**Kick-off: pipeline X-ray crawler**

A pipeline inspection contractor needs a battery-driven crawler that carries a panoramic X-ray generator along the inside of new steel pipelines. It stops at each girth weld and exposes the whole weld at once onto film wrapped round the outside. The crews work days from any workshop, so what wears or runs flat is changed beside the trench with hand tools.

Targets:

- Pipes of 820 to 1420 mm outside diameter, walls 10 to 20 mm, welds 12 m apart. The X-ray focus lies within 10 mm of the pipe's axis. Each run is in one pipe size, set by hand beforehand.
- Tube rating 200 kV, 400 W. Screened everywhere but round the weld. No exposure without an audible warning.
- 60 exposures of 2 minutes per charge.
- 2 km in and back out per charge, at 15 m/min or more, on slopes to 30%. It stops within 10 mm of the mark and keeps itself upright.
- No cable to the outside: commands reach it through the pipe wall.
- A dead machine must come out on a line. Its tail takes a pull of 1200 N.
- -40 to +40 °C, with puddles 50 mm deep.
- Ready to run, under 2 m long and under 200 kg. Any battery that is lifted out weighs under 40 kg, for two people.
- A worn wheel comes off with one spanner.

We expect to build 20 a year. The maker is a small sheet-metal and machining shop. It makes its own jigs and simple hand-loaded moulds, but has no press tools or casting patterns, and one fitter assembles each machine.

The designer's answer:

**1. What the pipe and the slope demand**

- Wheels set wide touch the pipe on their outer shoulders, here a 6 mm arc centred 184 mm from the middle. The pipe's axis then stands √((R−6)²−184²)+6 above the tyres' plane. That is 343 mm in an 820 pipe with a 20 mm wall, and 675 mm in a 1420 pipe with a 10 mm wall.
- At 200 kg a 30% slope pulls 200 × 9.81 × 0.287 = 563 N. Rolling drag, taken as 3%, adds 59 N. On a 52 mm radius that is 32 N m, or 16 N m a side.
- With half the mass on one wheel and friction of 0.6, that wheel skids at 981 × 0.6 × 0.052 = 31 N m.

**2. Putting the focus ahead of the machine within 2 m**

The focus needs clear space all round. With the 980 mm generator wholly ahead of the 1226 mm chassis, the machine would be 2206 mm long. So the generator's rear half hangs back over the batteries, and the length is 1747 mm. The focus is 217 mm ahead of the clamp.

It doesn't tip. About 20 kg, with its centre an estimated 171 mm ahead of the front axle, gives 34 N m. The two battery packs on the deck hold it down with 69 × 9.81 × 0.41 = 278 N m.

**3. Two motors for four wheels**

Four wheel motors would put four sets of leads and gearboxes low in the wet. One motor couldn't steer the crawler upright. I use one 250 W gearmotor a side, with a spur pair to the rear axle and an 06B chain to the front one.

- Torque: 0.8 N m × 49.7 × 0.84 = 33 N m a side, against 16 needed.
- Speed: 3000 / 49.7 = 60 rpm, or 19.7 m/min.
- Chain: if the front wheel took the whole 50 N m that the current limit allows, 50 / 0.0365 = 1.4 kN, under a sixth of the chain's breaking load.

Each motor group takes up 248 mm of the 260 mm inside the hull, so the two can't lie end to end. One lies behind the rear axle and the other above it.

**4. Rolling free when dead**

A spring brake would hold on a slope, but would lock a dead machine in the pipe. A power-on tooth clutch sits between gearbox and pinion instead. It carries 70 N m, and the gearbox gives 45 at the current limit. Without current the wheels roll free. The price is that a switched-off crawler must be chocked or kept on a line on any slope. A blown fuse there would send it down the pipe at the crew. So holding on a slope without current is missed. Before release a brake that does it, and that the tow line releases, has to be worked out and tried on a line. Dragged uphill against a brake that just holds, it would take 563 + 59 + 563 = 1185 of the tail's 1200 N. The tow eye is 8 mm plate; its loaded leg is 11 mm wide and takes the pull about 6 mm below its weld, so 1200 × 6 / 161 mm³ = 45 MPa in bending.

**5. Two battery systems**

One common battery could be emptied by exposures and strand the machine. Four 12 V 20 Ah blocks in the hull drive it at 48 V. Ten more, in two lift-off packs, feed the X-ray side at 120 V, and each pack feeds its own 60 V heater mat through an isolated switch on the controller board. Lithium would be lighter, but brings cell management and transport rules to remote sites, and the mass limit doesn't require it; only the drive battery's long climb does.

A pack has 28.5 kg of blocks and about 6 kg of sheet and fittings. Two M6 screws under the deck's overhang release it; pins guide it back onto a floating connector.

**6. Height in two stages**

At the lowest setting the saddle's underside is 273 mm above the tyres' plane. A single slide with 319 mm of travel wouldn't fit beneath it. So two 22 mm tubes slide in a split socket, and two 16 mm rods slide in the tubes.

- A screw in each collar enters pockets 25 mm apart in the rod, so the rods don't hang on friction. The tubes' 97 mm of travel sets the height between pockets.
- The focus is locked anywhere from 350 to 669 mm.
- A sprung plunger catches the rods while the screws are out.
- With the socket slack, 20 kg on the tubes could drop 97 mm onto a hand. So an M8 jack screw hangs from the socket, and a brass nut on it carries the tubes' tie bar. A spanner turns the nut to raise or lower them, only while the socket is slack, so that it stays up against the bar.
- At full height, 1 g forward on 20 kg gives 34 N m a rod. With about 240 mm³ of section modulus left at pocket and slot, that is about 140 MPa in toughened 420 steel, which yields at 500 or more.

**7. A generator that cools and screens itself**

The tube, transformer and multiplier lie in oil in a 120 mm aluminium barrel, with a bellows for the oil's expansion. Lead lines it except for a 44 mm window round the focus. A 56-fin radiator and its own fan cool the anode, and a second fan cools the inverter. The X-ray contactor holds only while the warning sounder draws current.

**8. A stainless hull that keeps puddles out**

The hull is 2 mm 304 sheet. It doesn't rust, and it is almost non-magnetic, so commands reach the magnetic receiver inside. The receiver sits about 870 mm from the motors. Axles have lip seals and O-rings, and deck and hood have foam gaskets squeezed to steel spacers. Heater mats warm the batteries, and louvred vents high in the left wall let the charging gas go.

**Making it, twenty a year**

- Hull, hood, deck and packs: laser-cut and folded, so holes are placed in the flat. The hull is TIG-welded; hood and deck are screwed on.
- Spindles: 420, turned, hardened and ground for bearings and seals.
- Gears: C45, hobbed. Sprockets: C45, turned and milled.
- Motor arms and plates, mast foot, post socket and clamp: 6061, milled, with related bores cut in one set-up.
- Hubs, bearing housings and tank lids: 6061, turned.
- Tyres: natural rubber, pressed in a two-part mould.
- Bought: gearmotors, clutches, chains, bearings, batteries, contactors, sensors, X-ray tube, transformer, multiplier, inverter and fans.

**Leads kept from chains and beam**

- From the rear housing to the nose, a steel wall beside each chain keeps the leads inboard.
- The hood's leads end in one connector, with a loop that lets it rise 130 mm before unplugging.
- The generator's lead is clipped at the mast socket and at the saddle, with its slack between them.
- A flat flex to the anode fan crosses the window and puts 0.035 mm of copper in the beam.

**Assembly and service**

1. Press in the clinch nuts and weld the hull.
2. Lower in the left motor group, bolt in its axle cartridge from outside and fit sprocket and gear. Do the same on the right, then fit the front cartridges and sprockets.
3. Fit chain shoes and chains.
4. Fit sensors, drive batteries, electronics tray and boards; close deck and hood.
5. Fit the wheels, each by one M12 nut.
6. Lower on the packs by their end loops, with a hoist, as 34.5 kg is too much for one fitter, and bolt on the mast.
7. Build the generator, fill it with oil under vacuum and clamp it in.

**Check against the brief**

| Target | Verdict |
|---|---|
| Focus within 10 mm | Not shown at the extremes: 7 mm high at one, 6 mm low at the other; play and bending add about 2 mm, which leaves 1 to 2 mm for the pipe's ovality and the tyres' wear. The mast needs more travel at both ends |
| 200 kV, 400 W | Met by the tube's rating |
| Screening | To be tested |
| Audible warning | Met by the interlock; loudness through the pipe wall to be tested |
| 60 exposures | Met warm: 60 × 2 min × 600 W = 1200 Wh, and 23 W × 6.4 h = 147 Wh for the fans, of a nominal 2400. Not shown cold, when the packs' heaters take up to 2 × 60 W × 6.4 h = 768 Wh more: that makes 2115, and in 6.4 h lead gives about a tenth less than nominal. Lagging the packs or resting the fans has to be worked out, then tested cold |
| 2 km and back | To be tested; missed on a long cold climb, not shown on a warm one. On the level, driving, clutches and control take about 410 of 960 Wh over 6.4 h. That leaves 86 W, where all the heaters can draw 210 W. So the packs, with a nominal 1050 Wh to spare, feed their own; the other heaters can still draw 90 W, so batteries must start warm. A 2 km climb at 30%, with the motors taken as 80% efficient, takes 563 × 2000 / 3600 / 0.84 / 0.8 = 465 Wh more and leaves 13 W, or nothing at lead's tenth less. With its 90 W of heaters the drive battery then needs 410 + 465 + 90 × 6.4 = 1451 Wh, and the brake's current on top; its bay has no room for more lead, so lithium blocks have to be worked out |
| 15 m/min, 30% slope | Met by the drive: 19.7 m/min; 33 N m against 16. Grip on wet steel to be tested |
| Stop within 10 mm | To be tested; one motor turn is 6.6 mm, and Hall sensors divide it |
| Stays upright | To be tested; by a tilt sensor on its board, the controller trims the two sides |
| Commands through the wall | To be tested |
| 1200 N pull | Met in the eye: 45 MPa, where 304 yields at about 210; its weld to the 2 mm floor to be tested |
| -40 to +40 °C | To be tested. The anode cover should run 50 K over the air and trips at 80 °C, so above 30 °C the tube needs pauses. At 40 °C the 37 s drive between welds would leave a mean of 78 °C, too close to the trip. So above 30 °C the crew set 2 minutes between exposures at the keypad, which leaves 40 + 50 × 2 / 4 = 65 °C. Over 60 exposures that adds 60 × 83 s = 1.4 h, in which clutches and control take about 70 Wh; with a 2 km climb the drive battery then needs 410 + 465 + 70 = 945 Wh, and lead gives only about 860 of its 960 in that time: missed until the lithium blocks are worked out |
| 50 mm puddles | To be tested. Water reaches 25 mm above the tyres' plane and the vents open at 87, but the seals are unproven. The water sensors' tips sit at about 7 and 15 mm, so both are wet in such a puddle, and the controller drives on. Stopping before deeper water is missed: a sensor between 25 and 87 mm has to be worked out |
| Under 2 m, under 200 kg | Met: 1747 mm, 160 to 175 kg |
| Battery under 40 kg | Met: about 34.5 kg |
| One spanner | Met with one 4 mm hexagon key. With the clutch out, the wheel would turn with its M12 nut, so the nut stays on: four M5 screws within the rim free hub and tyre, which come off over it. Starting a screw with 6 N m takes 6 / 0.052 = 115 N at the tyre, held by hand |
| Changes beside the trench | Met for packs and wheels, with hexagon keys. The chains lie under packs and deck, the drive battery under the electronics tray as well: to be tried outdoors |

Weak spots:

- On a flat floor the keel clears by only 3 mm; in the pipe, by 15 or more.
- At full height the rods are guided over only 30 mm. There 1 g puts 34 / 0.03 = 1.1 kN on each PTFE guide ring, or about 11 MPa, at which plain PTFE flows. A harder ring has to be chosen.
- With all of the motor's 66 N m peak going forward by the chain, gear and chain together would load the rear axle's inner bearing with about 7 kN, over its static rating of about 6.5 kN. At wheel skid it is about 3.3 kN. So the drivers limit the motor current to 1.5 times its rated value, which gives 50 N m a side and about 5.3 kN.

The model still has the lead drive battery, and it doesn't yet have the brake, the higher water sensor, the harder guide rings or the mast's added travel.

design.py (build123d, millimetres) builds the pieces and their assembly, and ends with product, the parts list, where each made piece names the folder of its shop programs. Its other words: bodies: what moves as one, the first standing still; joins: how the copies of a body hold; joints: a tree, each at 0 in the pose drawn; after: joints that move first; holds_by: the pair that keeps a setting, or hand, or load; stops: copies that meet at the end of a range; couples: gears, screws, belts and cables; rolls: how it runs on the floor; cables: drawn only; order: each copy with the way it comes from, and how far; show: about six seconds of the product at work; comes_out: pulls right out; along: threaded on before the wire is fixed; yearly: how many are made in a year; spec: the ratings, loads, sizes and flows of such a product; drives: what moves each axis; tools: tool points with their payload. Part 1 of 5:

FILE: design.py
"""Pipeline radiography crawler with a panoramic X-ray generator. x points forward, y to the left, z up."""
from math import acos, asin, atan2, cos, degrees, hypot, pi, radians, sin, sqrt, tan

from build123d import *


# ---------------------------------------------------------------- hull
SHEET, BEND = 2, 2  # stainless sheet and its inside bend radius
HULL_L, HULL_HALF = 1214, 132
INNER_HALF = HULL_HALF - SHEET
KEEL_Z = 3
KEEL_X = (150, 1130)
TAIL_Z, CHIN_Z = 26, 20  # the undercut ends
KNEE_Z, ROOF_Z, PANEL_ANGLE = 112, 220, 45
HOOD_L, HOOD_LIP, HOOD_FRONT_LIP = 208, 13, 18
WALL_X = HOOD_L - SHEET  # front face of the rear housing
DECK_Z, DECK_HALF, DECK_END, DECK_LIP = 125, 196, 1224, 9
GASKET, GASKET_GAP, GASKET_SPACER_D = 2.5, 1.6, 8  # closed-cell foam, free and squeezed down to the steel spacer round each screw
RIM_Z = DECK_Z - SHEET - GASKET_GAP
RIM_W, RIM_X, RELIEF = 19, (221, 1201), 2  # flanges under deck and hood
SLOPE_RIM = (3, 146)
WALL_FOOT = 15
SCREW_Y = 121
DECK_SCREWS = [(240 + 187 * k, side * SCREW_Y) for side in (1, -1) for k in range(6)]
HOOD_SCREWS = [(side * SCREW_Y, s) for side in (1, -1) for s in (18, 138)]
LIP_SCREWS, LIP_SCREW_Z = (-90, 0, 90), 209
DOUBLER_T = 10  # plate behind the nose
EARTH_AT, DRAIN_X, DRAIN_Z = (103, 102), (277, 468), 13  # bonding screw and two drain screws in the right wall
BREATHERS = [(135, 195), (175, 195), (700, 98), (780, 98)]  # in the left wall: 6 cm2 out and 6 in, where 24 cells on charge need 5.4 (EN 62485-2)
BREATHER_D, BREATHER_BORE, BREATHER_L = 25, 21, 10
TOW_T, TOW_X, TOW_WINDOW, TOW_Z, TOW_BAR = 8, (28, 130), (39, 76), 4, 6  # eye under the tail, for a shackle with a pin of 8 or a rescue crawler's hook
NOSE_PORT_Y, NOSE_PORT_Z, SOUNDER_Z = 108, 70, 42  # generator connector on the left, obstacle sensor and sounder on the right
TAIL_PORTS, CHIN_PORTS = [(20, 36), (20, 64)], [(28, -30), (28, 30)]  # water and pipe-end sensors

# control panel: (to the right, up the slope)
LAMPS = [(-102, 103), (-52, 103), (18, 103)]
TOGGLES = [(-88 + 38 * k, 72) for k in range(4)]
START_BUTTON, STOP_BUTTON, MAIN_SWITCH, CHARGE_SOCKET = (-14, 52), (52, 80), (100, 74), (92, 38)
KEYPAD_AT, KEYPAD, KEYPAD_FACE = (150, 142), (100, 60, 10), (80, 46)  # display and keys in the left wall of the rear housing
ROOF_SCREW_X, HOOD_CONNECTOR = 182, (28, 56, 30)
RECEIVER, RECEIVER_SCREW = (26, 120, 68), (13, 45)

# ---------------------------------------------------------------- batteries
BLOCK_L, BLOCK_W, BLOCK_H = 167, 181, 76  # 12 V 20 Ah, lying flat
BLOCK_GAP, TERMINAL_Y, TERMINAL_Z, TERMINAL_SINK = 26, 76, 62, 14
BLOCK_PITCH = BLOCK_L + BLOCK_GAP
MAT_T, MAT_W, PAD_W, HULL_PAD_T, PACK_PAD_T = 1.5, 110, 96, 5, 6  # heater mats and foam pads
SPACER_W, SPACER_H = 54, 25
SIDE_PAD_W, SIDE_PAD_Z, HULL_SIDE_PAD_T, PACK_SIDE_PAD_T = 40, 39, 3, 2  # foam on the walls takes up the blocks' play
BAY_X0 = 338  # drive battery bay
BAY_L = 4 * BLOCK_L + 2 * BLOCK_GAP
BAY_MID = BAY_X0 + BAY_L / 2
BAY_GAPS = [BAY_MID + way * (BLOCK_L + BLOCK_GAP / 2) for way in (-1, 1)]
FLOOR_Z = KEEL_Z + SHEET
BLOCK_PLAY = 3  # every pocket takes a block that is 2 over size
SHELF_Z = FLOOR_Z + MAT_T + BLOCK_H + BLOCK_PLAY + 0.5
SHELF_T, SHELF_HALF, SHELF_FLANGE, SHELF_SCREW = 3, 88, 22, (15, 70)  # electronics tray
GUARD_Y = (BLOCK_W + BLOCK_PLAY + 1) / 2  # inner face of the chain guards
CHAIN_GUARD_X, CHAIN_GUARD_TOP, CHAIN_GUARD_ENDS = (204, 1174), 108, (27, 35.5)  # the rear end folds in before the gear, the front end out before the sprocket
SPROCKET_WINDOW, TIE_HOLES, TIE_HOLE_Z = 80, range(270, 800, 120), 102  # the leads are tied along the guards' inner faces
PACK_SHEET, PACK_W, PACK_H, PACK_SLOT, PACK_X0, PACK_PLAY = 1, 189, 84, 12, 214.5, 0.1
PACK_BEND = 1.5
TRAY_L = 5 * BLOCK_L + 6 * BLOCK_GAP + 2 * PACK_SHEET
TRAY_W = BLOCK_W + 2 * PACK_SHEET + BLOCK_PLAY
TRAY_H, TRAY_END_H = 60, 78  # its sides carry the blocks when the pack is lifted by its ends: 18 MPa
STRAP_W, STRAP_T, STRAP_Z, STRAP_TAIL = 20, 2, 68, 70  # a lifting loop on each end of a pack, stowed round the corner in the slot between the packs
PACK_VENT, INLET_Z, OUTLET_Z = (24, 4), (9, 16), (68, 75)  # slots in the inner wall at each gap: 7.4 cm2 in and 7.4 out, where 30 cells on charge need 6.7 (EN 62485-2)
PACK_L = TRAY_L + 2 * (PACK_SHEET + PACK_PLAY)
PACK_X, PACK_Y = PACK_X0 + TRAY_L / 2 + PACK_SHEET / 2, (PACK_SLOT + PACK_W) / 2
STRIP_T, STRIP_W, STRIP_Y, PACK_SPACER_D = 3, 20, 75, 11  # each pack's two rubber feet, and the steel spacers in one of them
PACK_Z = DECK_Z + STRIP_T
PACK_PINS = [(way * 2.5 * BLOCK_PITCH, STRIP_Y) for way in (-1, 1)]
PACK_SCREWS = [(way * 1.5 * BLOCK_PITCH, STRIP_Y) for way in (-1, 1)]
PIN_D, PLUG_GASKET = 10, (26, 50, 4.5)  # the gasket is squeezed to the strips' thickness
FUSE_AT, FUSE = (-1.5 * BLOCK_PITCH, -72), (18, 24, 44)  # in the link between a pack's first two blocks, and in both short links of the hull's
COVER_SCREWS, COVER_SCREW_Z = (-42, 20), 38
PLUG_AT, PLUG_NOSE, PLUG_EARS, SOCKET_EARS = (479, -38.5), (10, 36), 29, 38  # blind-mate connector
STRIP_L = 2 * (PLUG_AT[0] - 5)  # the feet end short of the pins and of the deck socket's screw heads
PLUG_DEPTH, PLUG_FLOAT = 10, 1.5  # the deck socket's nose floats, and enters the pack's sunk plug once the pins have centred the pack

# ---------------------------------------------------------------- axles: stations count outward from the hull's side
AXLE_X, TYRE_D = (156, 1122), 104
AXLE_Z = TYRE_D / 2
TYRE_S, TYRE_INNER_R, TYRE_OUTER_R, HUB_D, HUB_FACE, RIM_BORE = (11, 58), 3, 6, 66, 47, 56
HUB_BORE, HUB_GROOVE, HUB_GROOVE_D, TYRE_STRETCH = 58, (20, 49), 63, 1
WHEEL_SCREW_R = 22
HALF_AXLE_S, HALF_AXLE_D, HALF_AXLE_PILOT = (31, 40), 56, 32
SHAFT_D, COLLAR_D, SPINDLE_S, SPINDLE_THREAD = 20, 25, (-60, 62), 12
BEARING_D, BEARING_W, BEARING_S = 47, 14, (-18, 6)  # 6204
CIRCLIP_S, SEAL_S, SEAL_W = BEARING_S[1] + BEARING_W, 23, 7
CIRCLIP_GROOVE = (49.5, 1.85)  # DIN 472
HOUSING_D, HOUSING_NOSE_D, HOUSING_S, HOUSING_LIP_D = 56, 55, (-20, 30), 41
FLANGE_D, FLANGE_T, FLANGE_SCREW_R = 88, 6, 35
FACE_GROOVE = (39.8, 42.5, 1.55)  # for O-ring 80 x 2, outside the screws: radii and depth
KEY_W, KEY_FLOOR, KEY_TOP, KEY_CORNER = 6, 6.5, 12.8, 0.5  # DIN 6885
DRIVE_KEY, WHEEL_KEY = (-54, -22), (32.5, 46.5)
CHAIN_S, CHAIN_PITCH, ROLLER_D, PLATE_H, CHAIN_INNER, CHAIN_PIN = -26, 9.525, 6.35, 8.2, 5.72, (3.28, 13.5)  # ISO 606 06B-1
SPROCKET_TEETH, SPROCKET_D, SPROCKET_T, SPROCKET_HUB = 24, 76, 5.3, 34
PITCH_R = CHAIN_PITCH / 2 / sin(pi / SPROCKET_TEETH)
WHEELBASE, MID_X, CHAIN_Y = AXLE_X[1] - AXLE_X[0], sum(AXLE_X) / 2, HULL_HALF + CHAIN_S
CHAIN_LINKS = 228  # 11.1 longer than the way round both sprockets
# The shoe holds the upper strand down and is set along a row of holes. The nearer it stands to the front axle, the more it takes up: 8.4 at the first
# place, 10.5 as drawn, 28.6 at the last. That range is more than two links (19), which are then taken out
SHOE_BACK, SHOE_RANGE, SHOE_STEP = 200, (280, 70), 10
SHOE_R, SHOE_T, SHOE_Z, SHOE_TOP, SHOE_SCREW, SHOE_TAP, SHOE_FLANGE = 25, 14, 60, 112, 15, 16, 22.5
SHOE_X = AXLE_X[1] - SHOE_BACK
SHOE_HOLES = range(AXLE_X[1] - SHOE_RANGE[0] - SHOE_SCREW, AXLE_X[1] - SHOE_RANGE[1] + SHOE_SCREW + 1, SHOE_STEP)
SHOE_EAR = (SHOE_HOLES[0] - 9, SHOE_HOLES[-1] + 9)
WEAR_STRIP, WEAR_WALLS = (360, 18, 20), (5, 4, 4)  # a C-rail round the lower strand, on whose roof a slack upper strand rides; its floor, back and roof
GEAR_S, MODULE, GEAR_TEETH, PINION_TEETH, BACKLASH = (-56, -40), 2, 42, 38, 0.12
CENTRES = MODULE * (GEAR_TEETH + PINION_TEETH) / 2
SPINDLE_CLIP, SHAFT_CLIP = (19, 1.2, 2.6), (13.4, 1, 2.1)  # DIN 471 for 20 and 14: the groove's root, thickness and width

# ---------------------------------------------------------------- motor groups
ARM_ANGLES = (-80, 0)  # from upright: the left motor lies behind the axle, the right one above it
ARM_T, ARM_W = 12, 90
ARM_S = -SHEET - ARM_T
PILLAR_D, PILLAR_AT, PILLAR_SINK, ARM_SINK = 14, 36, 2, 6.5
MOTOR_S, MOTOR_PLATE_T, MOTOR_SINK = -100, 10, 5.5
PILLAR_L = ARM_S - (MOTOR_S + MOTOR_PLATE_T) + 2 * PILLAR_SINK
PILLARS = [(a * PILLAR_AT, b * PILLAR_AT) for a, b in ((-1, 1), (1, 1), (1, -1))]  # the spindle gear is drawn through the fourth corner
MOTOR_D, MOTOR_L, MOTOR_PILOT, MOTOR_SCREW_R, MOTOR_SHAFT = 62, 150, 40, 26, 14
MOTOR_OUTLETS, OUTLET_ANGLE, OUTLET_R = (-81, -93), 225, 39  # where the leads leave the case
GEARBOX_RATIO, MOTOR_RPM, MOTOR_NM, EFFICIENCY = 45, 3000, 0.8, 0.84
CLUTCH_D, CLUTCH_SCREW_R, PINION_BORE, PINION_SCREW_R = 70, 39, 30, 25
JOURNAL_D, JOURNAL_BEARING_D, JOURNAL_W, JOURNAL_LIP_D = 12, 28, 8, 24  # a 6001 in the arm carries the shaft's end, and 60% of the pinion's load

# ---------------------------------------------------------------- mast
POST_X, POST_Y, POST_D, POST_WALL = 1248, 75, 22, 2.5
COLLAR_OD, COLLAR_RIM, COLLAR_Z, COLLAR_SCREW_Z, COLLAR_TURN = 34, (43, 11), (313, 358), 336, -60
COLLAR_SOCKET, POST_Z0, ROD_D, SLIDE_PLAY = 14, 95, 16, 0.05
ROD_GROOVE_W, ROD_GROOVE_R = 6.5, 6
CATCH_D, CATCH_DEPTH, CATCH_PITCH = 6.2, 2, 25  # pockets in that groove for the collar's screw; the posts set the height between them
# A sprung plunger in the right collar holds the generator while both screws are out; let go, it drops into the rod's next slot
PLUNGER_TURN, PLUNGER_PIN, PLUNGER_STROKE, PLUNGER_SLOT = COLLAR_TURN + 90, 5, 4, (5.4, 6, 3.1)  # the slot's width, run and depth
COLLAR_SCREW_L = 20  # with room for a lock nut
BUSH_D, BUSH_L, COLLAR_BORE = 18, 12, 16.6  # a lined bush in each collar
GUIDE_D, GUIDE_Z = (14, 16.8), (2, 8)  # a guide ring at each rod's foot
POST_DOWN, POST_UP, ROD_UP = 85, 12, 223  # the beam's axis from 350 to 670 over the tyres: the middle of pipes of 820 to 1420
FOOT_T, FOOT_W, FOOT_Z0, FOOT_SCREW_Y, FOOT_SCREW_Z = 16, 100, 24, 32, (36.5, 96)
SOCKET_Z, SOCKET_T, SOCKET_HALF = (150, 200), 36, 108
SOCKET_SCREW_Z, PINCH_Y, SLIT, M8_HEAD, M8_SINK = (163, 187), 97, 1.5, 14, 9
TIE_T, TIE_W, TIE_HALF, TIE_BORE = 10, 32, 94, 21
TIE_Z = SOCKET_Z[0] - POST_UP - TIE_T
JACK_L, JACK_TAP, JACK_NUT_H, JACK_STOP_H = 180, 16, 6.8, 4  # an M8 screw hangs from the post socket, and a nut on it carries the tie bar
SADDLE_T, SADDLE_W, SADDLE_HALF = 8, 50, 98
P_CLIP_Y, P_CLIP_REACH, P_CLIP_R = 80, 14, 5.6  # holds the generator's lead on the saddle
LOW_CLIP = (54, 158)  # a second clip on the post socket leaves only 440 of that lead free, 10 more than the mast's full height takes
BEAM_Z = 435
CLAMP_W, CLAMP_R, CLAMP_BORE_R, CLAMP_GAP = 64, 71, 61.8, 1.5
CLAMP_FOOT = BEAM_Z - COLLAR_Z[1] - SADDLE_T
CLAMP_SCREWS = (-13, 13)
HINGE_Y, HINGE_PAD, HINGE_SCREWS, HINGE_SCREW_Z, HINGE_PIN, CLAMP_OPEN = 73, 26, (-20, 20), 16, 3.6, 175
LUG_Y, LUG_H, T_SCREW_Y, T_SCREW_H, T_BAR_H = 96, 17, 85, 58, 49
LINER_T, LINER_W, LINER_ANGLE = 2, 62, 87

# ---------------------------------------------------------------- generator: stations along x
BARREL_D, BARREL_WALL, BARREL_X = 120, 4, (1000, 1559)
TANK_BORE, TANK_PLAY = BARREL_D - 2 * BARREL_WALL, 0.6  # the play is for what fits the tube as sold
TANK_FLANGE_D, TANK_FLANGE_L, TANK_SOCKET, TANK_SCREW_R = 136, 20, 3, 62.5
TANK_X = (BARREL_X[0] + TANK_SOCKET - TANK_FLANGE_L, BARREL_X[1] - TANK_SOCKET + TANK_FLANGE_L)
LID_T, SPIGOT_L, SPIGOT_GROOVE = 15, 10, (3, 7, 107.2)  # for O-ring 107 x 3
SHROUD_D, SHROUD_WALL, SHROUD_X = 170, 3, (797, 1003)
SPIGOT_D, GUARD_SEAT, SLEEVE_PLAY = 169, (165, 22), 0.2  # that tube strays by 0.5 as sold, so it is turned where cap, ring and studs fit it
CAP_X, CAP_FACE_D, CAP_D, CAP_CONE, CAP_L, CAP_T, GRILLE_D = 765, 122, 174, 30, 42, 4, 92
CAP_SCREW_X, RADIAL_SCREW = 802, 3
GRILLE_OD, CROSS_T, CROSS_BAR, MESH_T, MESH_HOLE, MESH_PITCH = 114, 1.5, 5, 1, 4.5, 6.5
FAN, FAN_T, FAN_SCREW_R = 80, 25, 71.5 / sqrt(2)  # 80 mm fan, holes 71.5 apart
FAN_X = CAP_X + CAP_T + CROSS_T + MESH_T
VENT_R, VENT_D, VENTS = 74.5, 12, 12
LEAD_VENTS = (0, -30)  # the two vents that cables pass
CORE_R, CORE_PILLAR_L, DISC_T, DISC_SCREW_R, OIL_PORT_R, OIL_PORT_D = 42.5, 110, 8, 22, 41, 9
BELLOWS_AT, FEED_AT, FILLER_AT, THERMOSTAT_AT, INVERTER_FEET = (0, 0), (0, -OIL_PORT_R), (0, OIL_PORT_R), (0, 22), 46
BARRIER_D, BARRIER_WALL = 105, 4  # polypropylene, between the high voltage and the lead
BARRIER_PLAY, BARRIER_SCREWS, BARRIER_TAP = (1.5, 4.5), (22.5, 202.5), 8  # screwed to the first disc, it outgrows the tank by 1.1 behind and 3.3 in front at 100 C
TRANSFORMER_L, MULTIPLIER_L = 70, 150
CORE_X = TANK_X[0] + SPIGOT_L + CORE_PILLAR_L
STACK_X = CORE_X + DISC_T + TRANSFORMER_L  # the second disc stands here, at 12 kV; the multiplier's live end touches nothing but oil
FOCUS_X, SLEEVE_L, WINDOW = 1497, 40, 44  # a beam of 40 x 360 degrees
# Lead closes the tank all round but for the window. Each ray meets 4 mm or more along its slant, or 2 mm and the transformer
LEAD_D, SLEEVE_BORE, LEAD_DISC_T, LEAD_RING = TANK_BORE - TANK_PLAY, 102, 2, (61, 4)
LINING_D = TANK_BORE - 0.1  # lining and sleeves have a lapped seam, go in small and are dressed out to the wall
LINING = [(3, 15), (1, 275), (2, 110), (3, 39)]  # thickness and length, from the tank head on; the barrier lies in the two thick ends
ANODE_BOSS, TUBE_L, HV_PLUG_R, HV_PLUG_L = 24, 220, 5, 24
# 0.46 m2 of fins in the anode fan's 35 l/s, on a faced seat with thermal paste: the cover runs 50 K over the air at 400 W. That is without a pause
# in air to 30 C, and 3 minutes on, 3 off to 45 C. The fins behind the cover's screws are short
RADIATOR_L, RADIATOR_FINS, RADIATOR_R, FIN_T, SHORT_FIN_R = 90, 56, (30, 78), (1.8, 1.4), 56
ANODE_FAN, ANODE_FAN_T, ANODE_FAN_SCREW_R = 92, 38, 82.5 / sqrt(2)  # 92 mm fan, holes 82.5 apart
FAN_PLATE_D, FAN_PLATE_T, FAN_PLATE_SCREW_R, FAN_SLOT, FAN_SLOTS = 163, 2, 76, 5, (20, 27, 34, 41)
ANODE_THERMOSTAT = 225  # on the anode cover's rim, low on the left
HEAD_SENSOR_AT = (58, -45)  # radius and angle in the fan plate: the generator's front is what meets an obstacle first
FLEX_X, FLEX_W, FLEX_T, FLEX_PLUG = (1040, 1536), 16, 0.4, (10, 6)  # flat flex low on the barrel's left: seven tracks of 0.035 copper cross the beam
GUARD_X, GUARD_SPACER_D = (1570, 1738), 10
FAN_PLATE_X = GUARD_X[1] - FAN_PLATE_T
RING_D, RING_X, RING_BORE, RING_SCREW_X = 176, (1702, 1745), 140, 1722
CLIP_T, CLIP_W, CLIP_ANGLE, CLIP_SCREW_ANGLE = 1.5, 38, 30, 20

# ---------------------------------------------------------------- electrics on the tray: (x, y)
BOARD_T, STANDOFF_H, BOARD_EDGE = 1.6, 10, 5
BOARD_Z = SHELF_Z + STANDOFF_H
DRIVER, DRIVER_AT = (124, 76), [(410, -50), (410, 50)]  # each lies on the side where its motor's leads come out
CONTROLLER, CONTROLLER_AT = (130, 146), (705, -8)
XRAY_BOARD, XRAY_BOARD_AT = (84, 110), (1025, 0)
REAR, FRONT, LEFT = (-1, 0), (1, 0), (0, 1)  # a plug's edge of the board, then its place along that edge
DRIVER_PLUGS = {"motor": (REAR, -19), "hall": (REAR, 0), "clutch": (REAR, 16), "supply": (FRONT, -14), "link": (FRONT, 14)}
CONTROLLER_PLUGS = {
    "supply": (REAR, -56), "coil": (REAR, -46), "left driver": (REAR, -34), "right pack": (REAR, -20), "stop": (REAR, -8), "panel": (REAR, 10),
    "rear end": (REAR, 27), "rear water": (REAR, 37), "right driver": (REAR, 51), "hull heater": (FRONT, 57), "head": (FRONT, 44), "pack coil": (FRONT, -38),
    "keypad": (LEFT, -32), "obstacle": (LEFT, -14), "front end": (LEFT, -4), "front water": (LEFT, 6), "left pack": (LEFT, 17), "receiver": (LEFT, 29.5), "x-ray": (LEFT, 45)}
XRAY_PLUGS = {"link": (LEFT, -15), "supply": (REAR, 12), "coil": (REAR, -41), "generator": (FRONT, 10), "sounder": (FRONT, -30)}
UNITS = {  # place, then length, width and height; the feet stand out along y
    "Breaker": ((565, 42), (34, 30, 24)), "Drive contactor": ((570, -55), (40, 34, 28)), "Pack contactor": ((840, -54), (40, 34, 28)),
    "X-ray contactor": ((925, -54), (40, 34, 28)), "Converter": ((925, 12), (50, 44, 20))}
UNIT_FOOT = 7
SHELF_NOTCH, SHELF_NOTCH_Y, TRIM = 424, 76, (5, 1.5, 1)  # the battery's leads rise past a trimmed edge: the trim's grip, nose and wall
HEATER_PORT, HEATER_PORT_D = (BAY_GAPS[1], 56), 9

# ---------------------------------------------------------------- fasteners
PITCH = {3: 0.5, 4: 0.7, 5: 0.8, 6: 1, 8: 1.25, 10: 1.5, 12: 1.75}
CLEAR = {3: 3.4, 4: 4.5, 5: 5.5, 6: 6.6, 8: 9, 10: 11, 12: 13.5}
CLINCH_HOLE, CLINCH_D, CLINCH_H, CLINCH_SHANK = {4: 5.4, 5: 6.4}, {4: 7.9, 5: 8.7}, 2, 0.9
WELD_NUT_HOLE, WELD_NUT_H, WELD_NUT_PILOT = 8, 5, 0.75  # DIN 929 M6
CSK = 2.24  # head of ISO 10642, in diameters

LOW = (Align.CENTER, Align.CENTER, Align.MIN)
HIGH = (Align.CENTER, Align.CENTER, Align.MAX)
CUT = Mode.SUBTRACT


# ================================================================ sketches and features that recur
def polar(r, angle):
    return (r * cos(radians(angle)), r * sin(radians(angle)))


def circle_of(r, count, first=0):
    return [polar(r, first + 360 * k / count) for k in range(count)]


def facing(point, way):
    """A place at the point whose z looks along the way."""
    return Plane(origin=point, z_dir=way).location


def radial(r, angle, z):
    """A place on a cylinder about z, looking outward."""
    return facing((*polar(r, angle), z), (*polar(1, angle), 0))


def outline(points):
    """A face with these corners (x, y) or (x, y, corner radius)."""
    corners = []
    for before, here, after in zip(points[-1:] + points[:-1], points, points[1:] + points[:1]):
        p, r = Vector(here[:2]), here[2] if len(here) > 2 else 0
        a, b = (Vector(before[:2]) - p).normalized(), (Vector(after[:2]) - p).normalized()
        half = radians(a.get_angle(b)) / 2
        corners.append((p + a * (r / tan(half)), p + (a + b).normalized() * (r / sin(half) - r), p + b * (r / tan(half))) if r else (p, p, p))
    edges = []
    for (start, middle, end), following in zip(corners, corners[1:] + corners[:1]):
        if (end - start).length > 1e-6:
            edges.append(Edge.make_three_point_arc(start, middle, end))
        if (following[0] - end).length > 1e-6:
            edges.append(Edge.make_line(end, following[0]))
    face = Face(Wire(edges))
    return face if face.normal_at().Z > 0 else -face


def bent(points, t=SHEET, r=BEND):
    """The section of a folded strip: one face follows the points, and the metal lies to their left."""
    ways = [(Vector(b) - Vector(a)).normalized() for a, b in zip(points, points[1:])]
    near, far = [], []
    for p, a, b in zip(points, ways[:1] + ways, ways + ways[-1:]):
        turn, left = a.cross(b).Z, Vector(-a.Y - b.Y, a.X + b.X) * (t / (1 + a.dot(b)))
        radii = (r + t, r) if turn > 1e-9 else (r, r + t) if turn < -1e-9 else (0, 0)
        near.append((*p, radii[0]))
        far.append((p[0] + left.X, p[1] + left.Y, radii[1]))
    return outline(near + far[::-1])


def flange(start, end, out, up, height, t=SHEET, r=BEND):
    """Folds a flange square off the edge from start to end, which lies on the outer face where the bend begins."""
    plane = Plane(origin=start, x_dir=out, z_dir=Vector(out).cross(Vector(up)))
    along = Vector(end) - Vector(start)
    extrude(plane * bent([(-0.5, 0), (r + t, 0), (r + t, height)], t, r), along.length, dir=along.normalized())


def chamfered(points):
    """The corners (r, z) of a turned section; a third number breaks that corner."""
    out = []
    for before, here, after in zip(points[-1:] + points[:-1], points, points[1:] + points[:1]):
        p = Vector(here[:2])
        ends = [p + (Vector(q[:2]) - p).normalized() * here[2] for q in (before, after)] if len(here) > 2 else [p]
        out += [(v.X, v.Y) for v in ends]
    return out


def section(points):
    """The half section of a turned piece, ready to revolve about z."""
    return Plane.XZ * outline(chamfered(points))


def ring(outer, inner, z0, z1, edge=0.4):
    return [(inner / 2, z0, edge), (outer / 2, z0, edge), (outer / 2, z1, edge), (inner / 2, z1, edge)]


def tap_drill(d):
    return round(d - PITCH[d] + 0.01, 1)


def pilot_depth(d, depth):
    return depth + 3 * PITCH[d]


def tapped(d, depth):
    """A blind tapped hole at each current place, with the drilled hole under it."""
    r, floor = tap_drill(d) / 2, -pilot_depth(d, depth)
    hole = section([(0, 1), (d / 2, 1), (d / 2, -depth), (r, -depth), (r, floor), (0, floor - r / tan(radians(59)))])
    add(Solid.revolve(hole, 360, Axis.Z), mode=CUT)


def drilled(d, depth, above=1):
    add(Solid.make_cylinder(d / 2, depth + above, Plane.XY.offset(-depth)), mode=CUT)


def led_in(d, depth, edge=0.4):
    """A bore with a chamfered mouth at each current place."""
    add(Solid.revolve(section([(0, 1), (d / 2 + edge + 1, 1), (d / 2, -edge), (d / 2, -depth), (0, -depth)]), 360, Axis.Z), mode=CUT)


def countersunk(d, depth):
    """A clearance hole for an ISO 10642 screw at each current place."""
    head, r = CSK * d / 2, CLEAR[d] / 2
    add(Solid.revolve(section([(0, 1), (head + 1, 1), (r, r - head), (r, -depth), (0, -depth)]), 360, Axis.Z), mode=CUT)


def keyway(z0, z1):
    with Locations((0, 0, z0)):
        Box(KEY_TOP, KEY_W, z1 - z0, align=(Align.MIN, Align.CENTER, Align.MIN), mode=CUT)


def hexagon(flats, z0, z1, mode=Mode.ADD):
    extrude(Pos(0, 0, z0) * outline(circle_of(flats / sqrt(3), 6)), z1 - z0, mode=mode)


def corner_holes(size):
    return [(a * (size[0] / 2 - BOARD_EDGE), b * (size[1] / 2 - BOARD_EDGE)) for a in (-1, 1) for b in (-1, 1)]


# ================================================================ frames
UP_SLOPE, OFF_SLOPE = Vector(cos(radians(PANEL_ANGLE)), 0, sin(radians(PANEL_ANGLE))), Vector(-sin(radians(PANEL_ANGLE)), 0, cos(radians(PANEL_ANGLE)))
PANEL = Plane(origin=(-SHEET, 0, KNEE_Z), x_dir=(0, -1, 0), z_dir=OFF_SLOPE)
SLOPE_L = (ROOF_Z - KNEE_Z) / UP_SLOPE.Z
FOLD = SHEET + BEND
TAIL_WAY = Vector(KEEL_X[0] - FOLD, 0, KEEL_Z - TAIL_Z).normalized()
CHIN_WAY = Vector(KEEL_X[1] - HULL_L + FOLD, 0, KEEL_Z - CHIN_Z).normalized()
TAIL = Plane(origin=(FOLD, 0, TAIL_Z), x_dir=TAIL_WAY, z_dir=(TAIL_WAY.Z, 0, -TAIL_WAY.X))  # the undersides of both ends
CHIN = Plane(origin=(HULL_L - FOLD, 0, CHIN_Z), x_dir=CHIN_WAY, z_dir=(-CHIN_WAY.Z, 0, CHIN_WAY.X))
SIDES = (1, -1)  # left, right
AXLES = [Plane(origin=(x, side * HULL_HALF, AXLE_Z), x_dir=(0, 0, 1), z_dir=(0, side, 0)).location for x in AXLE_X for side in SIDES]
FLANGES = [axle * Rot(0, 0, angle) for axle, angle in zip(AXLES, (*ARM_ANGLES, 0, 0))]
ARMS = FLANGES[:2]
MOTORS = [arm * Pos(CENTRES, 0, 0) for arm in ARMS]
CASES = [motor * Pos(0, 0, MOTOR_S) for motor in MOTORS]
OUTPUTS = [motor * Rot(0, 0, 180 + (180 + angle * GEAR_TEETH) / PINION_TEETH) for motor, angle in zip(MOTORS, ARM_ANGLES)]  # teeth in mesh
PACKS = [Pos(PACK_X, side * PACK_Y, PACK_Z) * Rot(0, 0, turn) for side, turn in zip(SIDES, (0, 180))]
LEFT_WALL = Plane(origin=(0, HULL_HALF, 0), x_dir=(-1, 0, 0), z_dir=(0, 1, 0)).location
KEYPAD_WALL = LEFT_WALL * Pos(-KEYPAD_AT[0], KEYPAD_AT[1], -SHEET)
BREATHER_SEATS = [LEFT_WALL * Pos(-x, z) for x, z in BREATHERS]
CLAMP = Plane(origin=(POST_X, 0, BEAM_Z), x_dir=(0, 1, 0), z_dir=(1, 0, 0)).location
FLIP = Rot(180, 0, 0)
FLANGE_SCREWS = circle_of(FLANGE_SCREW_R, 4, 45)
WHEEL_SCREWS = circle_of(WHEEL_SCREW_R, 4, 45)
MOTOR_SCREWS, CLUTCH_SCREWS, PINION_SCREWS = circle_of(MOTOR_SCREW_R, 4, 45), circle_of(CLUTCH_SCREW_R, 4), circle_of(PINION_SCREW_R, 3)
TANK_SCREW_ANGLE = 22.5
TANK_SCREWS, FAN_SCREWS = circle_of(TANK_SCREW_R, 8, TANK_SCREW_ANGLE), circle_of(FAN_SCREW_R, 4)
ANODE_FAN_SCREWS, FAN_PLATE_SCREWS = circle_of(ANODE_FAN_SCREW_R, 4), circle_of(FAN_PLATE_SCREW_R, 4, 45)
CORE_PILLARS, DISC_SCREWS, OIL_PORTS = circle_of(CORE_R, 4, 45), circle_of(DISC_SCREW_R, 2), circle_of(OIL_PORT_R, 4)
QUARTERS, DIAGONALS = (0, 90, 180, 270), (45, 135, 225, 315)
CLIP_SCREWS = [side + way * CLIP_SCREW_ANGLE for side in (0, 180) for way in (-1, 1)]
FOOT_SCREWS = [(side * FOOT_SCREW_Y, z) for z in FOOT_SCREW_Z for side in SIDES]
SOCKET_SCREWS = [(side * FOOT_SCREW_Y, z) for z in SOCKET_SCREW_Z for side in SIDES]
SHELF_SCREWS = [(BAY_MID + way * (BAY_L / 2 + SHELF_SCREW[0]), side * SHELF_SCREW[1]) for way in (-1, 1) for side in SIDES]
RECEIVER_AT = (BAY_X0 + BAY_L + RECEIVER_SCREW[0], 0)
RECEIVER_SCREWS = [(RECEIVER_AT[0], side * RECEIVER_SCREW[1]) for side in SIDES]
PLUG_HOLE = [size + 2 * PLUG_FLOAT for size in PLUG_NOSE]
BOARD_SCREWS = [(x + u, y + v) for size, (x, y) in ((DRIVER, DRIVER_AT[0]), (DRIVER, DRIVER_AT[1]), (CONTROLLER, CONTROLLER_AT), (XRAY_BOARD, XRAY_BOARD_AT)) for u, v in corner_holes(size)]
UNIT_SCREWS = [(x, y + side * (size[1] / 2 + UNIT_FOOT)) for (x, y), size in UNITS.values() for side in SIDES]


def station(x):
    """A place on the generator's axis, looking forward, with y up."""
    return CLAMP * Pos(0, 0, x - POST_X)


def on_side(side, point, depth=0):
    """A place at (x, z) on a side of the hull, looking outward."""
    return facing((point[0], side * (HULL_HALF - depth), point[1]), (0, side, 0))


def on_slope(s, under, y=0):
    return PANEL.origin + UP_SLOPE * s - OFF_SLOPE * under + Vector(0, y, 0)


def on_deck(points):
    """Points of a pack's floor, for both packs, as places on the deck."""
    return [tuple((pack * Pos(*p)).position)[:2] for pack in PACKS for p in points]


def ears(reach):
    return [(PLUG_AT[0], PLUG_AT[1] + way * reach) for way in (-1, 1)]


# ================================================================ hull
NOSE_PORTS = {(NOSE_PORT_Y, NOSE_PORT_Z): 16.3, (-NOSE_PORT_Y, NOSE_PORT_Z): 12.3, (-NOSE_PORT_Y, SOUNDER_Z): 12.3}
DRAINS = [on_side(-1, (x, DRAIN_Z)) for x in DRAIN_X]


def make_side(side):
    """A hull side with half the tail, half the nose, and the flanges under deck and hood."""
    y, inward, rim = side * HULL_HALF, (0, -side, 0), SHEET + GASKET_GAP
    xz = lambda s, under: (on_slope(s, under).X, on_slope(s, under).Z)
    knee = xz((FOLD + SHEET + (rim + FOLD) * OFF_SLOPE.X) / UP_SLOPE.X, rim + FOLD)
    low, (x0, x1), top = RIM_Z - FOLD, RIM_X, SLOPE_RIM[1]
    with BuildPart() as wall:
        face = outline([
            (FOLD, TAIL_Z), (KEEL_X[0], KEEL_Z), (KEEL_X[1], KEEL_Z), (HULL_L - FOLD, CHIN_Z), (HULL_L - FOLD, RIM_Z),
            (x1 + RELIEF, RIM_Z), (x1 + RELIEF, low - 1), (x1, low - 1), (x1, low), (x0, low), (x0, low - 1), (x0 - RELIEF, low - 1), (x0 - RELIEF, RIM_Z),
            (WALL_X, RIM_Z), (WALL_X, ROOF_Z - rim, 1), xz(SLOPE_L - rim * tan(radians(PANEL_ANGLE / 2)), rim),
            xz(top + RELIEF, rim), xz(top + RELIEF, rim + FOLD + 1), xz(top, rim + FOLD + 1), xz(top, rim + FOLD), knee])
        extrude(Pos(0, y, 0) * (Plane.XZ * face), SHEET, dir=inward)
        flange((FOLD, y, TAIL_Z), (FOLD, y, knee[1]), (-1, 0, 0), inward, HULL_HALF - 0.05)
        flange((HULL_L - FOLD, y, CHIN_Z), (HULL_L - FOLD, y, RIM_Z), (1, 0, 0), inward, HULL_HALF - 0.05)
        flange((x0, y, low), (x1, y, low), (0, 0, 1), inward, RIM_W)
        flange(on_slope(SLOPE_RIM[0], rim + FOLD, y), on_slope(top, rim + FOLD, y), OFF_SLOPE, inward, RIM_W)
        for place in FLANGES[SIDES.index(side)::2]:
            with Locations(place):
                drilled(HOUSING_D + 0.5, SHEET)
                with Locations(*FLANGE_SCREWS):
                    drilled(CLEAR[6], SHEET)
        with Locations(*[(x, v, RIM_Z) for x, v in DECK_SCREWS if v * side > 0], *[facing(on_slope(s, rim, v), OFF_SLOPE) for v, s in HOOD_SCREWS if v * side > 0]):
            drilled(CLINCH_HOLE[4], SHEET)
        with Locations(*[facing((HULL_L, v, z), (1, 0, 0)) for v, z in FOOT_SCREWS if v * side > 0]):
            drilled(CLEAR[8], SHEET)
        for (v, z), d in NOSE_PORTS.items():
            if v * side > 0:
                with Locations(facing((HULL_L, v, z), (1, 0, 0))):
                    drilled(d, SHEET)
        with Locations(*(BREATHER_SEATS if side > 0 else [on_side(side, EARTH_AT), *DRAINS])):
            drilled(BREATHER_D + 0.3 if side > 0 else CLINCH_HOLE[4], SHEET)
        if side > 0:
            with BuildSketch(Plane(KEYPAD_WALL)):
                RectangleRounded(KEYPAD_FACE[0] + 0.6, KEYPAD_FACE[1] + 0.6, 3)
                with Locations(*corner_holes(KEYPAD)):
                    Circle(CLEAR[3] / 2)
            extrude(amount=SHEET, mode=CUT)
    return wall.part


def make_left_side():
    return make_side(1)


def make_right_side():
    return make_side(-1)


def make_floor():
    past = BEND - 0.1
    tail, chin = TAIL.from_local_coords((-past, 0, 0)), CHIN.from_local_coords((-past, 0, 0))
    with BuildPart() as floor:
        extrude(Plane.XZ * bent([(tail.X, tail.Z), (KEEL_X[0], KEEL_Z), (KEEL_X[1], KEEL_Z), (chin.X, chin.Z)]), INNER_HALF, both=True)
        for end, ports in ((TAIL, TAIL_PORTS), (CHIN, CHIN_PORTS)):
            for side in SIDES:
                corner = outline([(-past, side * INNER_HALF), (0.5, side * INNER_HALF), (-past, side * (INNER_HALF - past - 0.5))])
                extrude(end * corner, SHEET, dir=-end.z_dir, mode=CUT)
            with Locations(*[end.location * Pos(*p) for p in ports]):
                drilled(12.3, SHEET)
    return floor.part


def keel_line(x):
    """The height of the tail's underside."""
    return TAIL_Z + (x - FOLD) * TAIL_WAY.Z / TAIL_WAY.X


def make_tow_eye():  # a bridge, welded along both its feet
    (x0, x1), (w0, w1), bar = TOW_X, TOW_WINDOW, TOW_Z + TOW_BAR
    with BuildPart() as eye:
        extrude(outline([
            (x0, TOW_Z, 8), (x1, TOW_Z), (x1, keel_line(x1)), (w1, keel_line(w1)), (w1, bar, 3), (w0, bar, 5), (w0, keel_line(w0)), (x0, keel_line(x0))]), TOW_T)
    return eye.part


def make_housing_wall():
    with BuildPart() as wall:
        x, z = WALL_X - SHEET, RIM_Z - SHEET
        extrude(Plane.XZ * bent([(x, ROOF_Z - SHEET - GASKET_GAP), (x, z), (x + WALL_FOOT, z)]), INNER_HALF, both=True)
        with Locations(*[facing((WALL_X, y, LIP_SCREW_Z), (1, 0, 0)) for y in LIP_SCREWS]):
            drilled(CLINCH_HOLE[4], SHEET)
    return wall.part


def make_bulkhead():  # an end of the battery bay, between the chain guards
    top = SHELF_Z - FOLD
    with BuildPart() as wall:
        with BuildSketch(Plane.YZ):
            with Locations((0, FLOOR_Z)):
                Rectangle(2 * GUARD_Y, top - FLOOR_Z, align=(Align.CENTER, Align.MIN))
        extrude(amount=SHEET)
        flange((0, -SHELF_HALF, top), (0, SHELF_HALF, top), (0, 0, 1), (1, 0, 0), SHELF_FLANGE)
        for d, (x, y) in ((CLINCH_HOLE[4], SHELF_SCREW), (CLEAR[4], RECEIVER_SCREW)):
            with Locations(*[(x, side * y, SHELF_Z) for side in SIDES]):
                drilled(d, SHEET)
    return wall.part


def make_guard(side):  # walls a chain off from batteries and leads over its whole length, and carries its shoe under a flange
    y, outward, inward, top, ear = side * GUARD_Y, (0, side, 0), (0, -side, 0), CHAIN_GUARD_TOP, SHOE_TOP - BEND
    rear, front, (x0, x1) = CHAIN_GUARD_X[0] + FOLD, CHAIN_GUARD_X[1] - FOLD, SHOE_EAR
    slope = CHIN_WAY.Z / CHIN_WAY.X
    knee = KEEL_X[1] - SHEET * tan(atan2(slope, 1) / 2)
    with BuildPart() as guard:
        face = outline([(rear, FLOOR_Z), (knee, FLOOR_Z), (front, FLOOR_Z + (front - knee) * slope), (front, top), (x1, top), (x1, ear), (x0, ear), (x0, top), (rear, top)])
        extrude(Pos(0, y, 0) * (Plane.XZ * face), SHEET, dir=outward)
        flange((x0, y, ear), (x1, y, ear), (0, 0, 1), outward, SHOE_FLANGE)
        flange((rear, y + side * SHEET, FLOOR_Z), (rear, y + side * SHEET, top), (-1, 0, 0), inward, CHAIN_GUARD_ENDS[0])
        flange((front, y, CHIN_Z - FOLD), (front, y, top), (1, 0, 0), outward, CHAIN_GUARD_ENDS[1])
        with Locations(*[(x, side * CHAIN_Y, SHOE_TOP + SHEET) for x in SHOE_HOLES]):
            drilled(CLEAR[6], SHEET)
        for d, points in ((SPROCKET_WINDOW, [(AXLE_X[1], AXLE_Z)]), (CLEAR[4], [(x, TIE_HOLE_Z) for x in TIE_HOLES])):
            with Locations(*[facing((x, y, z), inward) for x, z in points]):
                drilled(d, SHEET)
    return guard.part


def make_chain_guard():
    return make_guard(1)


def make_right_chain_guard():
    return make_guard(-1)


def make_nose_doubler():  # carries the mast's moment out to both sides and seats the deck gasket
    wide = INNER_HALF - BEND
    with BuildPart() as plate:
        extrude(outline([(-wide, FOOT_Z0, 4), (wide, FOOT_Z0, 4), (wide, RIM_Z), (-wide, RIM_Z)]), DOUBLER_T)
        with Locations(*FOOT_SCREWS):
            Hole(4)
        for point, d in NOSE_PORTS.items():
            with Locations(point):
                Hole(d / 2 + 0.2)
    return plate.part


def make_hood():
    with BuildPart() as hood:
        crest = on_slope(SLOPE_L, 0).X
        extrude(Plane.XZ * bent([(HOOD_L, ROOF_Z - HOOD_FRONT_LIP), (HOOD_L, ROOF_Z), (crest, ROOF_Z), (-SHEET, KNEE_Z), (-SHEET, KNEE_Z - HOOD_LIP)]), HULL_HALF, both=True)
        holes = {CLEAR[4]: [(-y, s) for y, s in HOOD_SCREWS], 8.2: LAMPS, 6.2: TOGGLES + [START_BUTTON], 12.3: [STOP_BUTTON], 19.3: [MAIN_SWITCH], 20.3: [CHARGE_SOCKET]}
        for d, points in holes.items():
            with Locations(*[PANEL.location * Pos(*p) for p in points]):
                drilled(d, SHEET)
        with Locations(*[facing((HOOD_L, y, LIP_SCREW_Z), (1, 0, 0)) for y in LIP_SCREWS], (ROOF_SCREW_X, 0, ROOF_Z)):
            drilled(CLEAR[4], SHEET)
    return hood.part


def make_hood_gasket():
    with BuildPart() as gasket:
        with BuildSketch():
            with Locations((HULL_HALF - RIM_W - SCREW_Y, SLOPE_RIM[0])):
                Rectangle(RIM_W - 0.5, round(SLOPE_L) - 2.5 - SLOPE_RIM[0], align=Align.MIN)
            with Locations(*[(0, s) for y, s in HOOD_SCREWS if y > 0]):
                Circle(GASKET_SPACER_D / 2, mode=CUT)
        extrude(amount=GASKET)
    return gasket.part


def make_roof_gasket():  # lands on the edges of the rear housing's three walls
    x0, x1, half, width = on_slope(SLOPE_L, 0).X + 1.3, WALL_X - 0.5, HULL_HALF - 0.5, 8
    with BuildPart() as gasket:
        with BuildSketch():
            with Locations((x0, 0)):
                Rectangle(x1 - x0, 2 * half, align=(Align.MIN, Align.CENTER))
                Rectangle(x1 - x0 - width, 2 * (half - width), align=(Align.MIN, Align.CENTER), mode=CUT)
        extrude(amount=GASKET)
    return gasket.part


def make_plug_gasket():  # seals between deck and pack, round the openings for the socket's nose
    with BuildPart() as gasket:
        with BuildSketch():
            RectangleRounded(*PLUG_GASKET[:2], 4)
            RectangleRounded(PLUG_HOLE[0] + 1, PLUG_HOLE[1] + 1, 1, mode=CUT)
        extrude(amount=PLUG_GASKET[2])
    return gasket.part


def make_deck():
    with BuildPart() as deck:
        low = DECK_Z - DECK_LIP
        extrude(Plane.YZ.offset(HOOD_L) * bent([(DECK_HALF, low), (DECK_HALF, DECK_Z), (-DECK_HALF, DECK_Z), (-DECK_HALF, low)]), DECK_END - HOOD_L, dir=(1, 0, 0))
        with BuildSketch(Plane.XY.offset(DECK_Z)):
            with Locations((DECK_END, 0)):
                RectangleRounded(2 * (DECK_END - HULL_L) + 1, FOOT_W + 2, 1)
            with Locations(*on_deck([PLUG_AT])):
                RectangleRounded(*PLUG_HOLE, 1)
            for d, points in ((CLEAR[4], DECK_SCREWS), (CLEAR[6], on_deck(PACK_PINS + PACK_SCREWS)), (CLEAR[3], on_deck(ears(SOCKET_EARS)))):
                with Locations(*points):
                    Circle(d / 2)
        extrude(amount=-SHEET, mode=CUT)
    return deck.part


def make_deck_gasket():
    x0, x1, inner = HOOD_L + 0.5, HULL_L - 1, HULL_HALF - RIM_W
    with BuildPart() as gasket:
        with BuildSketch():
            with Locations(((x0 + x1) / 2, 0)):
                RectangleRounded(x1 - x0, 2 * INNER_HALF - 2, 2)
                RectangleRounded(x1 - x0 - 18, 2 * inner, 2, mode=CUT)
            with Locations(*DECK_SCREWS):
                Circle(GASKET_SPACER_D / 2, mode=CUT)
        extrude(amount=GASKET)
    return gasket.part


def make_electronics_tray():  # also holds the drive batteries down
    with BuildPart() as tray:
        with BuildSketch():
            with Locations((BAY_MID, 0)):
                RectangleRounded(BAY_L + 2 * SHELF_FLANGE, 2 * SHELF_HALF, 4)
            with Locations((BAY_MID, SHELF_NOTCH_Y)):
                RectangleRounded(SHELF_NOTCH, SHELF_HALF, 2, align=(Align.CENTER, Align.MIN), mode=CUT)
            for d, points in ((CLEAR[4], SHELF_SCREWS), (4.2, BOARD_SCREWS), (3, UNIT_SCREWS), (9, RECEIVER_SCREWS), (HEATER_PORT_D, [HEATER_PORT])):
                with Locations(*points):
                    Circle(d / 2, mode=CUT)
        extrude(amount=SHELF_T)
    return tray.part


def make_board(size):
    with BuildPart() as board:
        with BuildSketch():
            Rectangle(*size)
            with Locations(*corner_holes(size)):
                Circle(1.6, mode=CUT)
        extrude(amount=BOARD_T)
    return board.part


def make_controller_board():
    return make_board(CONTROLLER)


def make_driver_board():
    return make_board(DRIVER)


def make_xray_board():
    return make_board(XRAY_BOARD)


# ================================================================ battery packs
def folded_box(length, width, z, up, side_h, end_h):
    """A tray of pack sheet whose floor has its outer face at z, with all four edges folded the way of up."""
    a, b = length / 2 - PACK_SHEET - PACK_BEND, width / 2 - PACK_SHEET - PACK_BEND
    extrude(Pos(0, 0, z) * outline([(-a, -b), (a, -b), (a, b), (-a, b)]), PACK_SHEET, dir=(0, 0, up))
    for way in (-1, 1):
        flange((-a, way * b, z), (a, way * b, z), (0, way, 0), (0, 0, up), side_h, PACK_SHEET, PACK_BEND)
        flange((way * a, -b, z), (way * a, b, z), (way, 0, 0), (0, 0, up), end_h, PACK_SHEET, PACK_BEND)


def cover_screws(length):
    return [facing((way * length / 2, y, COVER_SCREW_Z), (way, 0, 0)) for way in (-1, 1) for y in COVER_SCREWS]


def strap_screws(length):
    return [Plane(origin=(way * length / 2, 0, STRAP_Z), x_dir=(0, -1, 0), z_dir=(way, 0, 0)).location for way in (-1, 1)]

def pack_vents(width, heights):
    """Slots through the wall that faces the other pack, at the four gaps between the blocks."""
    with BuildSketch(Plane.XZ.offset(width / 2), mode=Mode.PRIVATE) as slots:
        with Locations(*[(0, z) for z in heights]), GridLocations(BLOCK_PITCH, 1, 4, 1):
            SlotOverall(*PACK_VENT)
    extrude(slots.sketch, -PACK_SHEET, mode=CUT)


def make_pack_tray():
    with BuildPart() as tray:
        folded_box(TRAY_L, TRAY_W, 0, 1, TRAY_H, TRAY_END_H)
        with BuildSketch():
            with Locations(PLUG_AT):
                RectangleRounded(*PLUG_HOLE, 1)
            for d, points in ((PIN_D + 0.4, PACK_PINS), (WELD_NUT_HOLE, PACK_SCREWS), (CLEAR[3], ears(PLUG_EARS))):
                with Locations(*points):
                    Circle(d / 2)
        extrude(amount=PACK_SHEET, mode=CUT)
        with Locations(*cover_screws(TRAY_L)):
            drilled(CLINCH_HOLE[4], PACK_SHEET)
        with Locations(*strap_screws(TRAY_L)):
            drilled(CLINCH_HOLE[5], PACK_SHEET)
        pack_vents(TRAY_W, INLET_Z)
    return tray.part


def make_pack_cover():
    """Folded from one blank; its walls are drawn out to meet at the four corners."""
    fold = PACK_SHEET + PACK_BEND
    with BuildPart() as cover:
        folded_box(PACK_L, PACK_W, PACK_H, -1, PACK_H, PACK_H)
        with Locations(*[(0, side * (PACK_W - PACK_SHEET) / 2, 0) for side in SIDES]):
            Box(PACK_L - PACK_SHEET, PACK_SHEET, PACK_H - fold - 1.5, align=LOW)
        with Locations(*[(way * (PACK_L - PACK_SHEET) / 2, 0, 0) for way in (-1, 1)]):
            Box(PACK_SHEET, PACK_W - 2 * PACK_SHEET - 0.4, PACK_H - fold - 1.5, align=LOW)
        with Locations(*cover_screws(PACK_L)):
            drilled(CLEAR[4], PACK_SHEET)
        with Locations(*strap_screws(PACK_L)):
            drilled(CLEAR[5], PACK_SHEET)
        pack_vents(PACK_W, INLET_Z + OUTLET_Z)
    return cover.part


def make_pack_strip():
    with BuildPart() as strip:
        with BuildSketch():
            RectangleRounded(STRIP_L, STRIP_W, 2)
            with Locations(*[(x, 0) for x, y in PACK_SCREWS]):
                Circle((PACK_SPACER_D - 0.6) / 2, mode=CUT)
        extrude(amount=STRIP_T)
    return strip.part


def make_foam(length, width, thickness):
    with BuildPart() as foam:
        with BuildSketch():
            RectangleRounded(length, width, 2)
        extrude(amount=thickness)
    return foam.part


def make_pack_pad():
    return make_foam(5 * BLOCK_PITCH - BLOCK_GAP, PAD_W, PACK_PAD_T)


def make_hull_pad():
    return make_foam(BAY_L - 4, PAD_W, HULL_PAD_T)


def make_pack_side_pad():
    return make_foam(5 * BLOCK_PITCH - BLOCK_GAP, SIDE_PAD_W, PACK_SIDE_PAD_T)


def make_hull_side_pad():
    return make_foam(BAY_L - 4, SIDE_PAD_W, HULL_SIDE_PAD_T)


def make_battery_spacer():
    return make_foam(BLOCK_GAP + 1, SPACER_W, SPACER_H)


PIN_THREAD, PIN_RELIEF, PIN_L = (-11, -1.5), 4.6, (22, 30)  # full and pointed; the socket's nose stands 14 over the deck
PACK_PIN = [(0, PIN_THREAD[0]), (3, PIN_THREAD[0], 0.7), (3, PIN_THREAD[1]), (PIN_RELIEF / 2, PIN_THREAD[1]), (PIN_RELIEF / 2, 0), (PIN_D / 2, 0), (PIN_D / 2, PIN_L[0]), (1.5, PIN_L[1]), (0, PIN_L[1])]


def make_turned(points):
    with BuildPart() as piece:
        revolve(section(points), Axis.Z)
    return piece.part


def make_pack_pin():
    return make_turned(PACK_PIN)


# ================================================================ axles and wheels
BEARING_HOUSING = [
    (HOUSING_LIP_D / 2, HOUSING_S[0]), (HOUSING_D / 2 - 0.015, HOUSING_S[0], 0.8), (HOUSING_D / 2 - 0.015, 0), (FLANGE_D / 2, 0, 0.5), (FLANGE_D / 2, FLANGE_T, 0.5),
    (HOUSING_NOSE_D / 2, FLANGE_T), (HOUSING_NOSE_D / 2, HOUSING_S[1], 0.5), (BEARING_D / 2, HOUSING_S[1], 0.8),
    (BEARING_D / 2, CIRCLIP_S + CIRCLIP_GROOVE[1]), (CIRCLIP_GROOVE[0] / 2, CIRCLIP_S + CIRCLIP_GROOVE[1]), (CIRCLIP_GROOVE[0] / 2, CIRCLIP_S), (BEARING_D / 2, CIRCLIP_S),
    (BEARING_D / 2, BEARING_S[0]), (HOUSING_LIP_D / 2, BEARING_S[0])]


def make_bearing_housing():
    with BuildPart() as housing:
        revolve(section(BEARING_HOUSING), Axis.Z)
        inner, outer, depth = FACE_GROOVE
        revolve(section([(inner, 0), (outer, 0), (outer, depth), (inner, depth)]), Axis.Z, mode=CUT)
        with Locations(*FLANGE_SCREWS):
            Hole(CLEAR[6] / 2)
    return housing.part


SEAT_R, HUB_SEAT_R = SHAFT_D / 2 + 0.005, SHAFT_D / 2 - 0.015  # bearing seats k6, hubs slide on
THREAD_S, SPINDLE_RELIEF = (WHEEL_KEY[1] + 3, SPINDLE_S[1]), 9.4
SPINDLE = [
    (0, SPINDLE_S[0]), (HUB_SEAT_R, SPINDLE_S[0], 0.8), (HUB_SEAT_R, BEARING_S[0] + 1), (SEAT_R, BEARING_S[0] + 1), (SEAT_R, CIRCLIP_S), (COLLAR_D / 2, CIRCLIP_S),
    (COLLAR_D / 2, HALF_AXLE_S[0], 0.8), (HUB_SEAT_R, HALF_AXLE_S[0]), (HUB_SEAT_R, WHEEL_KEY[1], 0.6), (SPINDLE_THREAD / 2, WHEEL_KEY[1]),
    (SPINDLE_THREAD / 2, SPINDLE_S[1], 1.2), (0, SPINDLE_S[1])]
RELIEF_R, SEAT_RELIEF = 1, SHAFT_D - 0.6  # a round-cornered relief at each shoulder, as the piece is quenched: (root diameter, from, to)
SPINDLE_RELIEFS = [(SEAT_RELIEF, CIRCLIP_S - 3, CIRCLIP_S), (SEAT_RELIEF, HALF_AXLE_S[0], HALF_AXLE_S[0] + 3), (SPINDLE_RELIEF, WHEEL_KEY[1], THREAD_S[0])]
KEY_SLOTS = (DRIVE_KEY, (WHEEL_KEY[0], WHEEL_KEY[1] + KEY_W / 2))
SPINDLE_GROOVE = (GEAR_S[0] - SPINDLE_CLIP[1] - 0.1, GEAR_S[0])


def make_spindle():
    with BuildPart() as spindle:
        revolve(section(SPINDLE), Axis.Z)
        for root, s0, s1 in SPINDLE_RELIEFS:
            revolve(Plane.XZ * outline([(root / 2, s0, RELIEF_R), (root / 2, s1, RELIEF_R), (COLLAR_D, s1), (COLLAR_D, s0)]), Axis.Z, mode=CUT)
        with BuildPart(mode=CUT) as keyways:
            with BuildSketch(Plane.YZ.offset(KEY_FLOOR)):
                for s0, s1 in KEY_SLOTS:
                    with Locations((0, (s0 + s1) / 2)):
                        SlotOverall(s1 - s0, KEY_W, rotation=90)
            extrude(amount=KEY_W)
            fillet(keyways.edges().group_by(Axis.X)[0], KEY_CORNER)
        with Locations((0, 0, SPINDLE_GROOVE[0])):
            add(make_washer(COLLAR_D, SPINDLE_CLIP[0], SPINDLE_GROOVE[1] - SPINDLE_GROOVE[0]), mode=CUT)
    return spindle.part


SPACER_S = (BEARING_S[0] + BEARING_W, BEARING_S[1])
INNER_SPACER = ring(COLLAR_D + 1, SHAFT_D + 0.2, *SPACER_S)
OUTER_SPACER = ring(BEARING_D - 0.2, HOUSING_LIP_D, *SPACER_S)
SPINDLE_SLEEVE = ring(SPROCKET_HUB, SHAFT_D, *GEAR_S)  # stands in for the gear on a front spindle
DOUBLER_RING = ring(FLANGE_D, HOUSING_D, ARM_S, -SHEET, 0.6)


def make_inner_spacer():
    return make_turned(INNER_SPACER)


def make_outer_spacer():
    return make_turned(OUTER_SPACER)


def make_spindle_sleeve():
    with BuildPart() as sleeve:
        revolve(section(SPINDLE_SLEEVE), Axis.Z)
        keyway(*GEAR_S)
    return sleeve.part
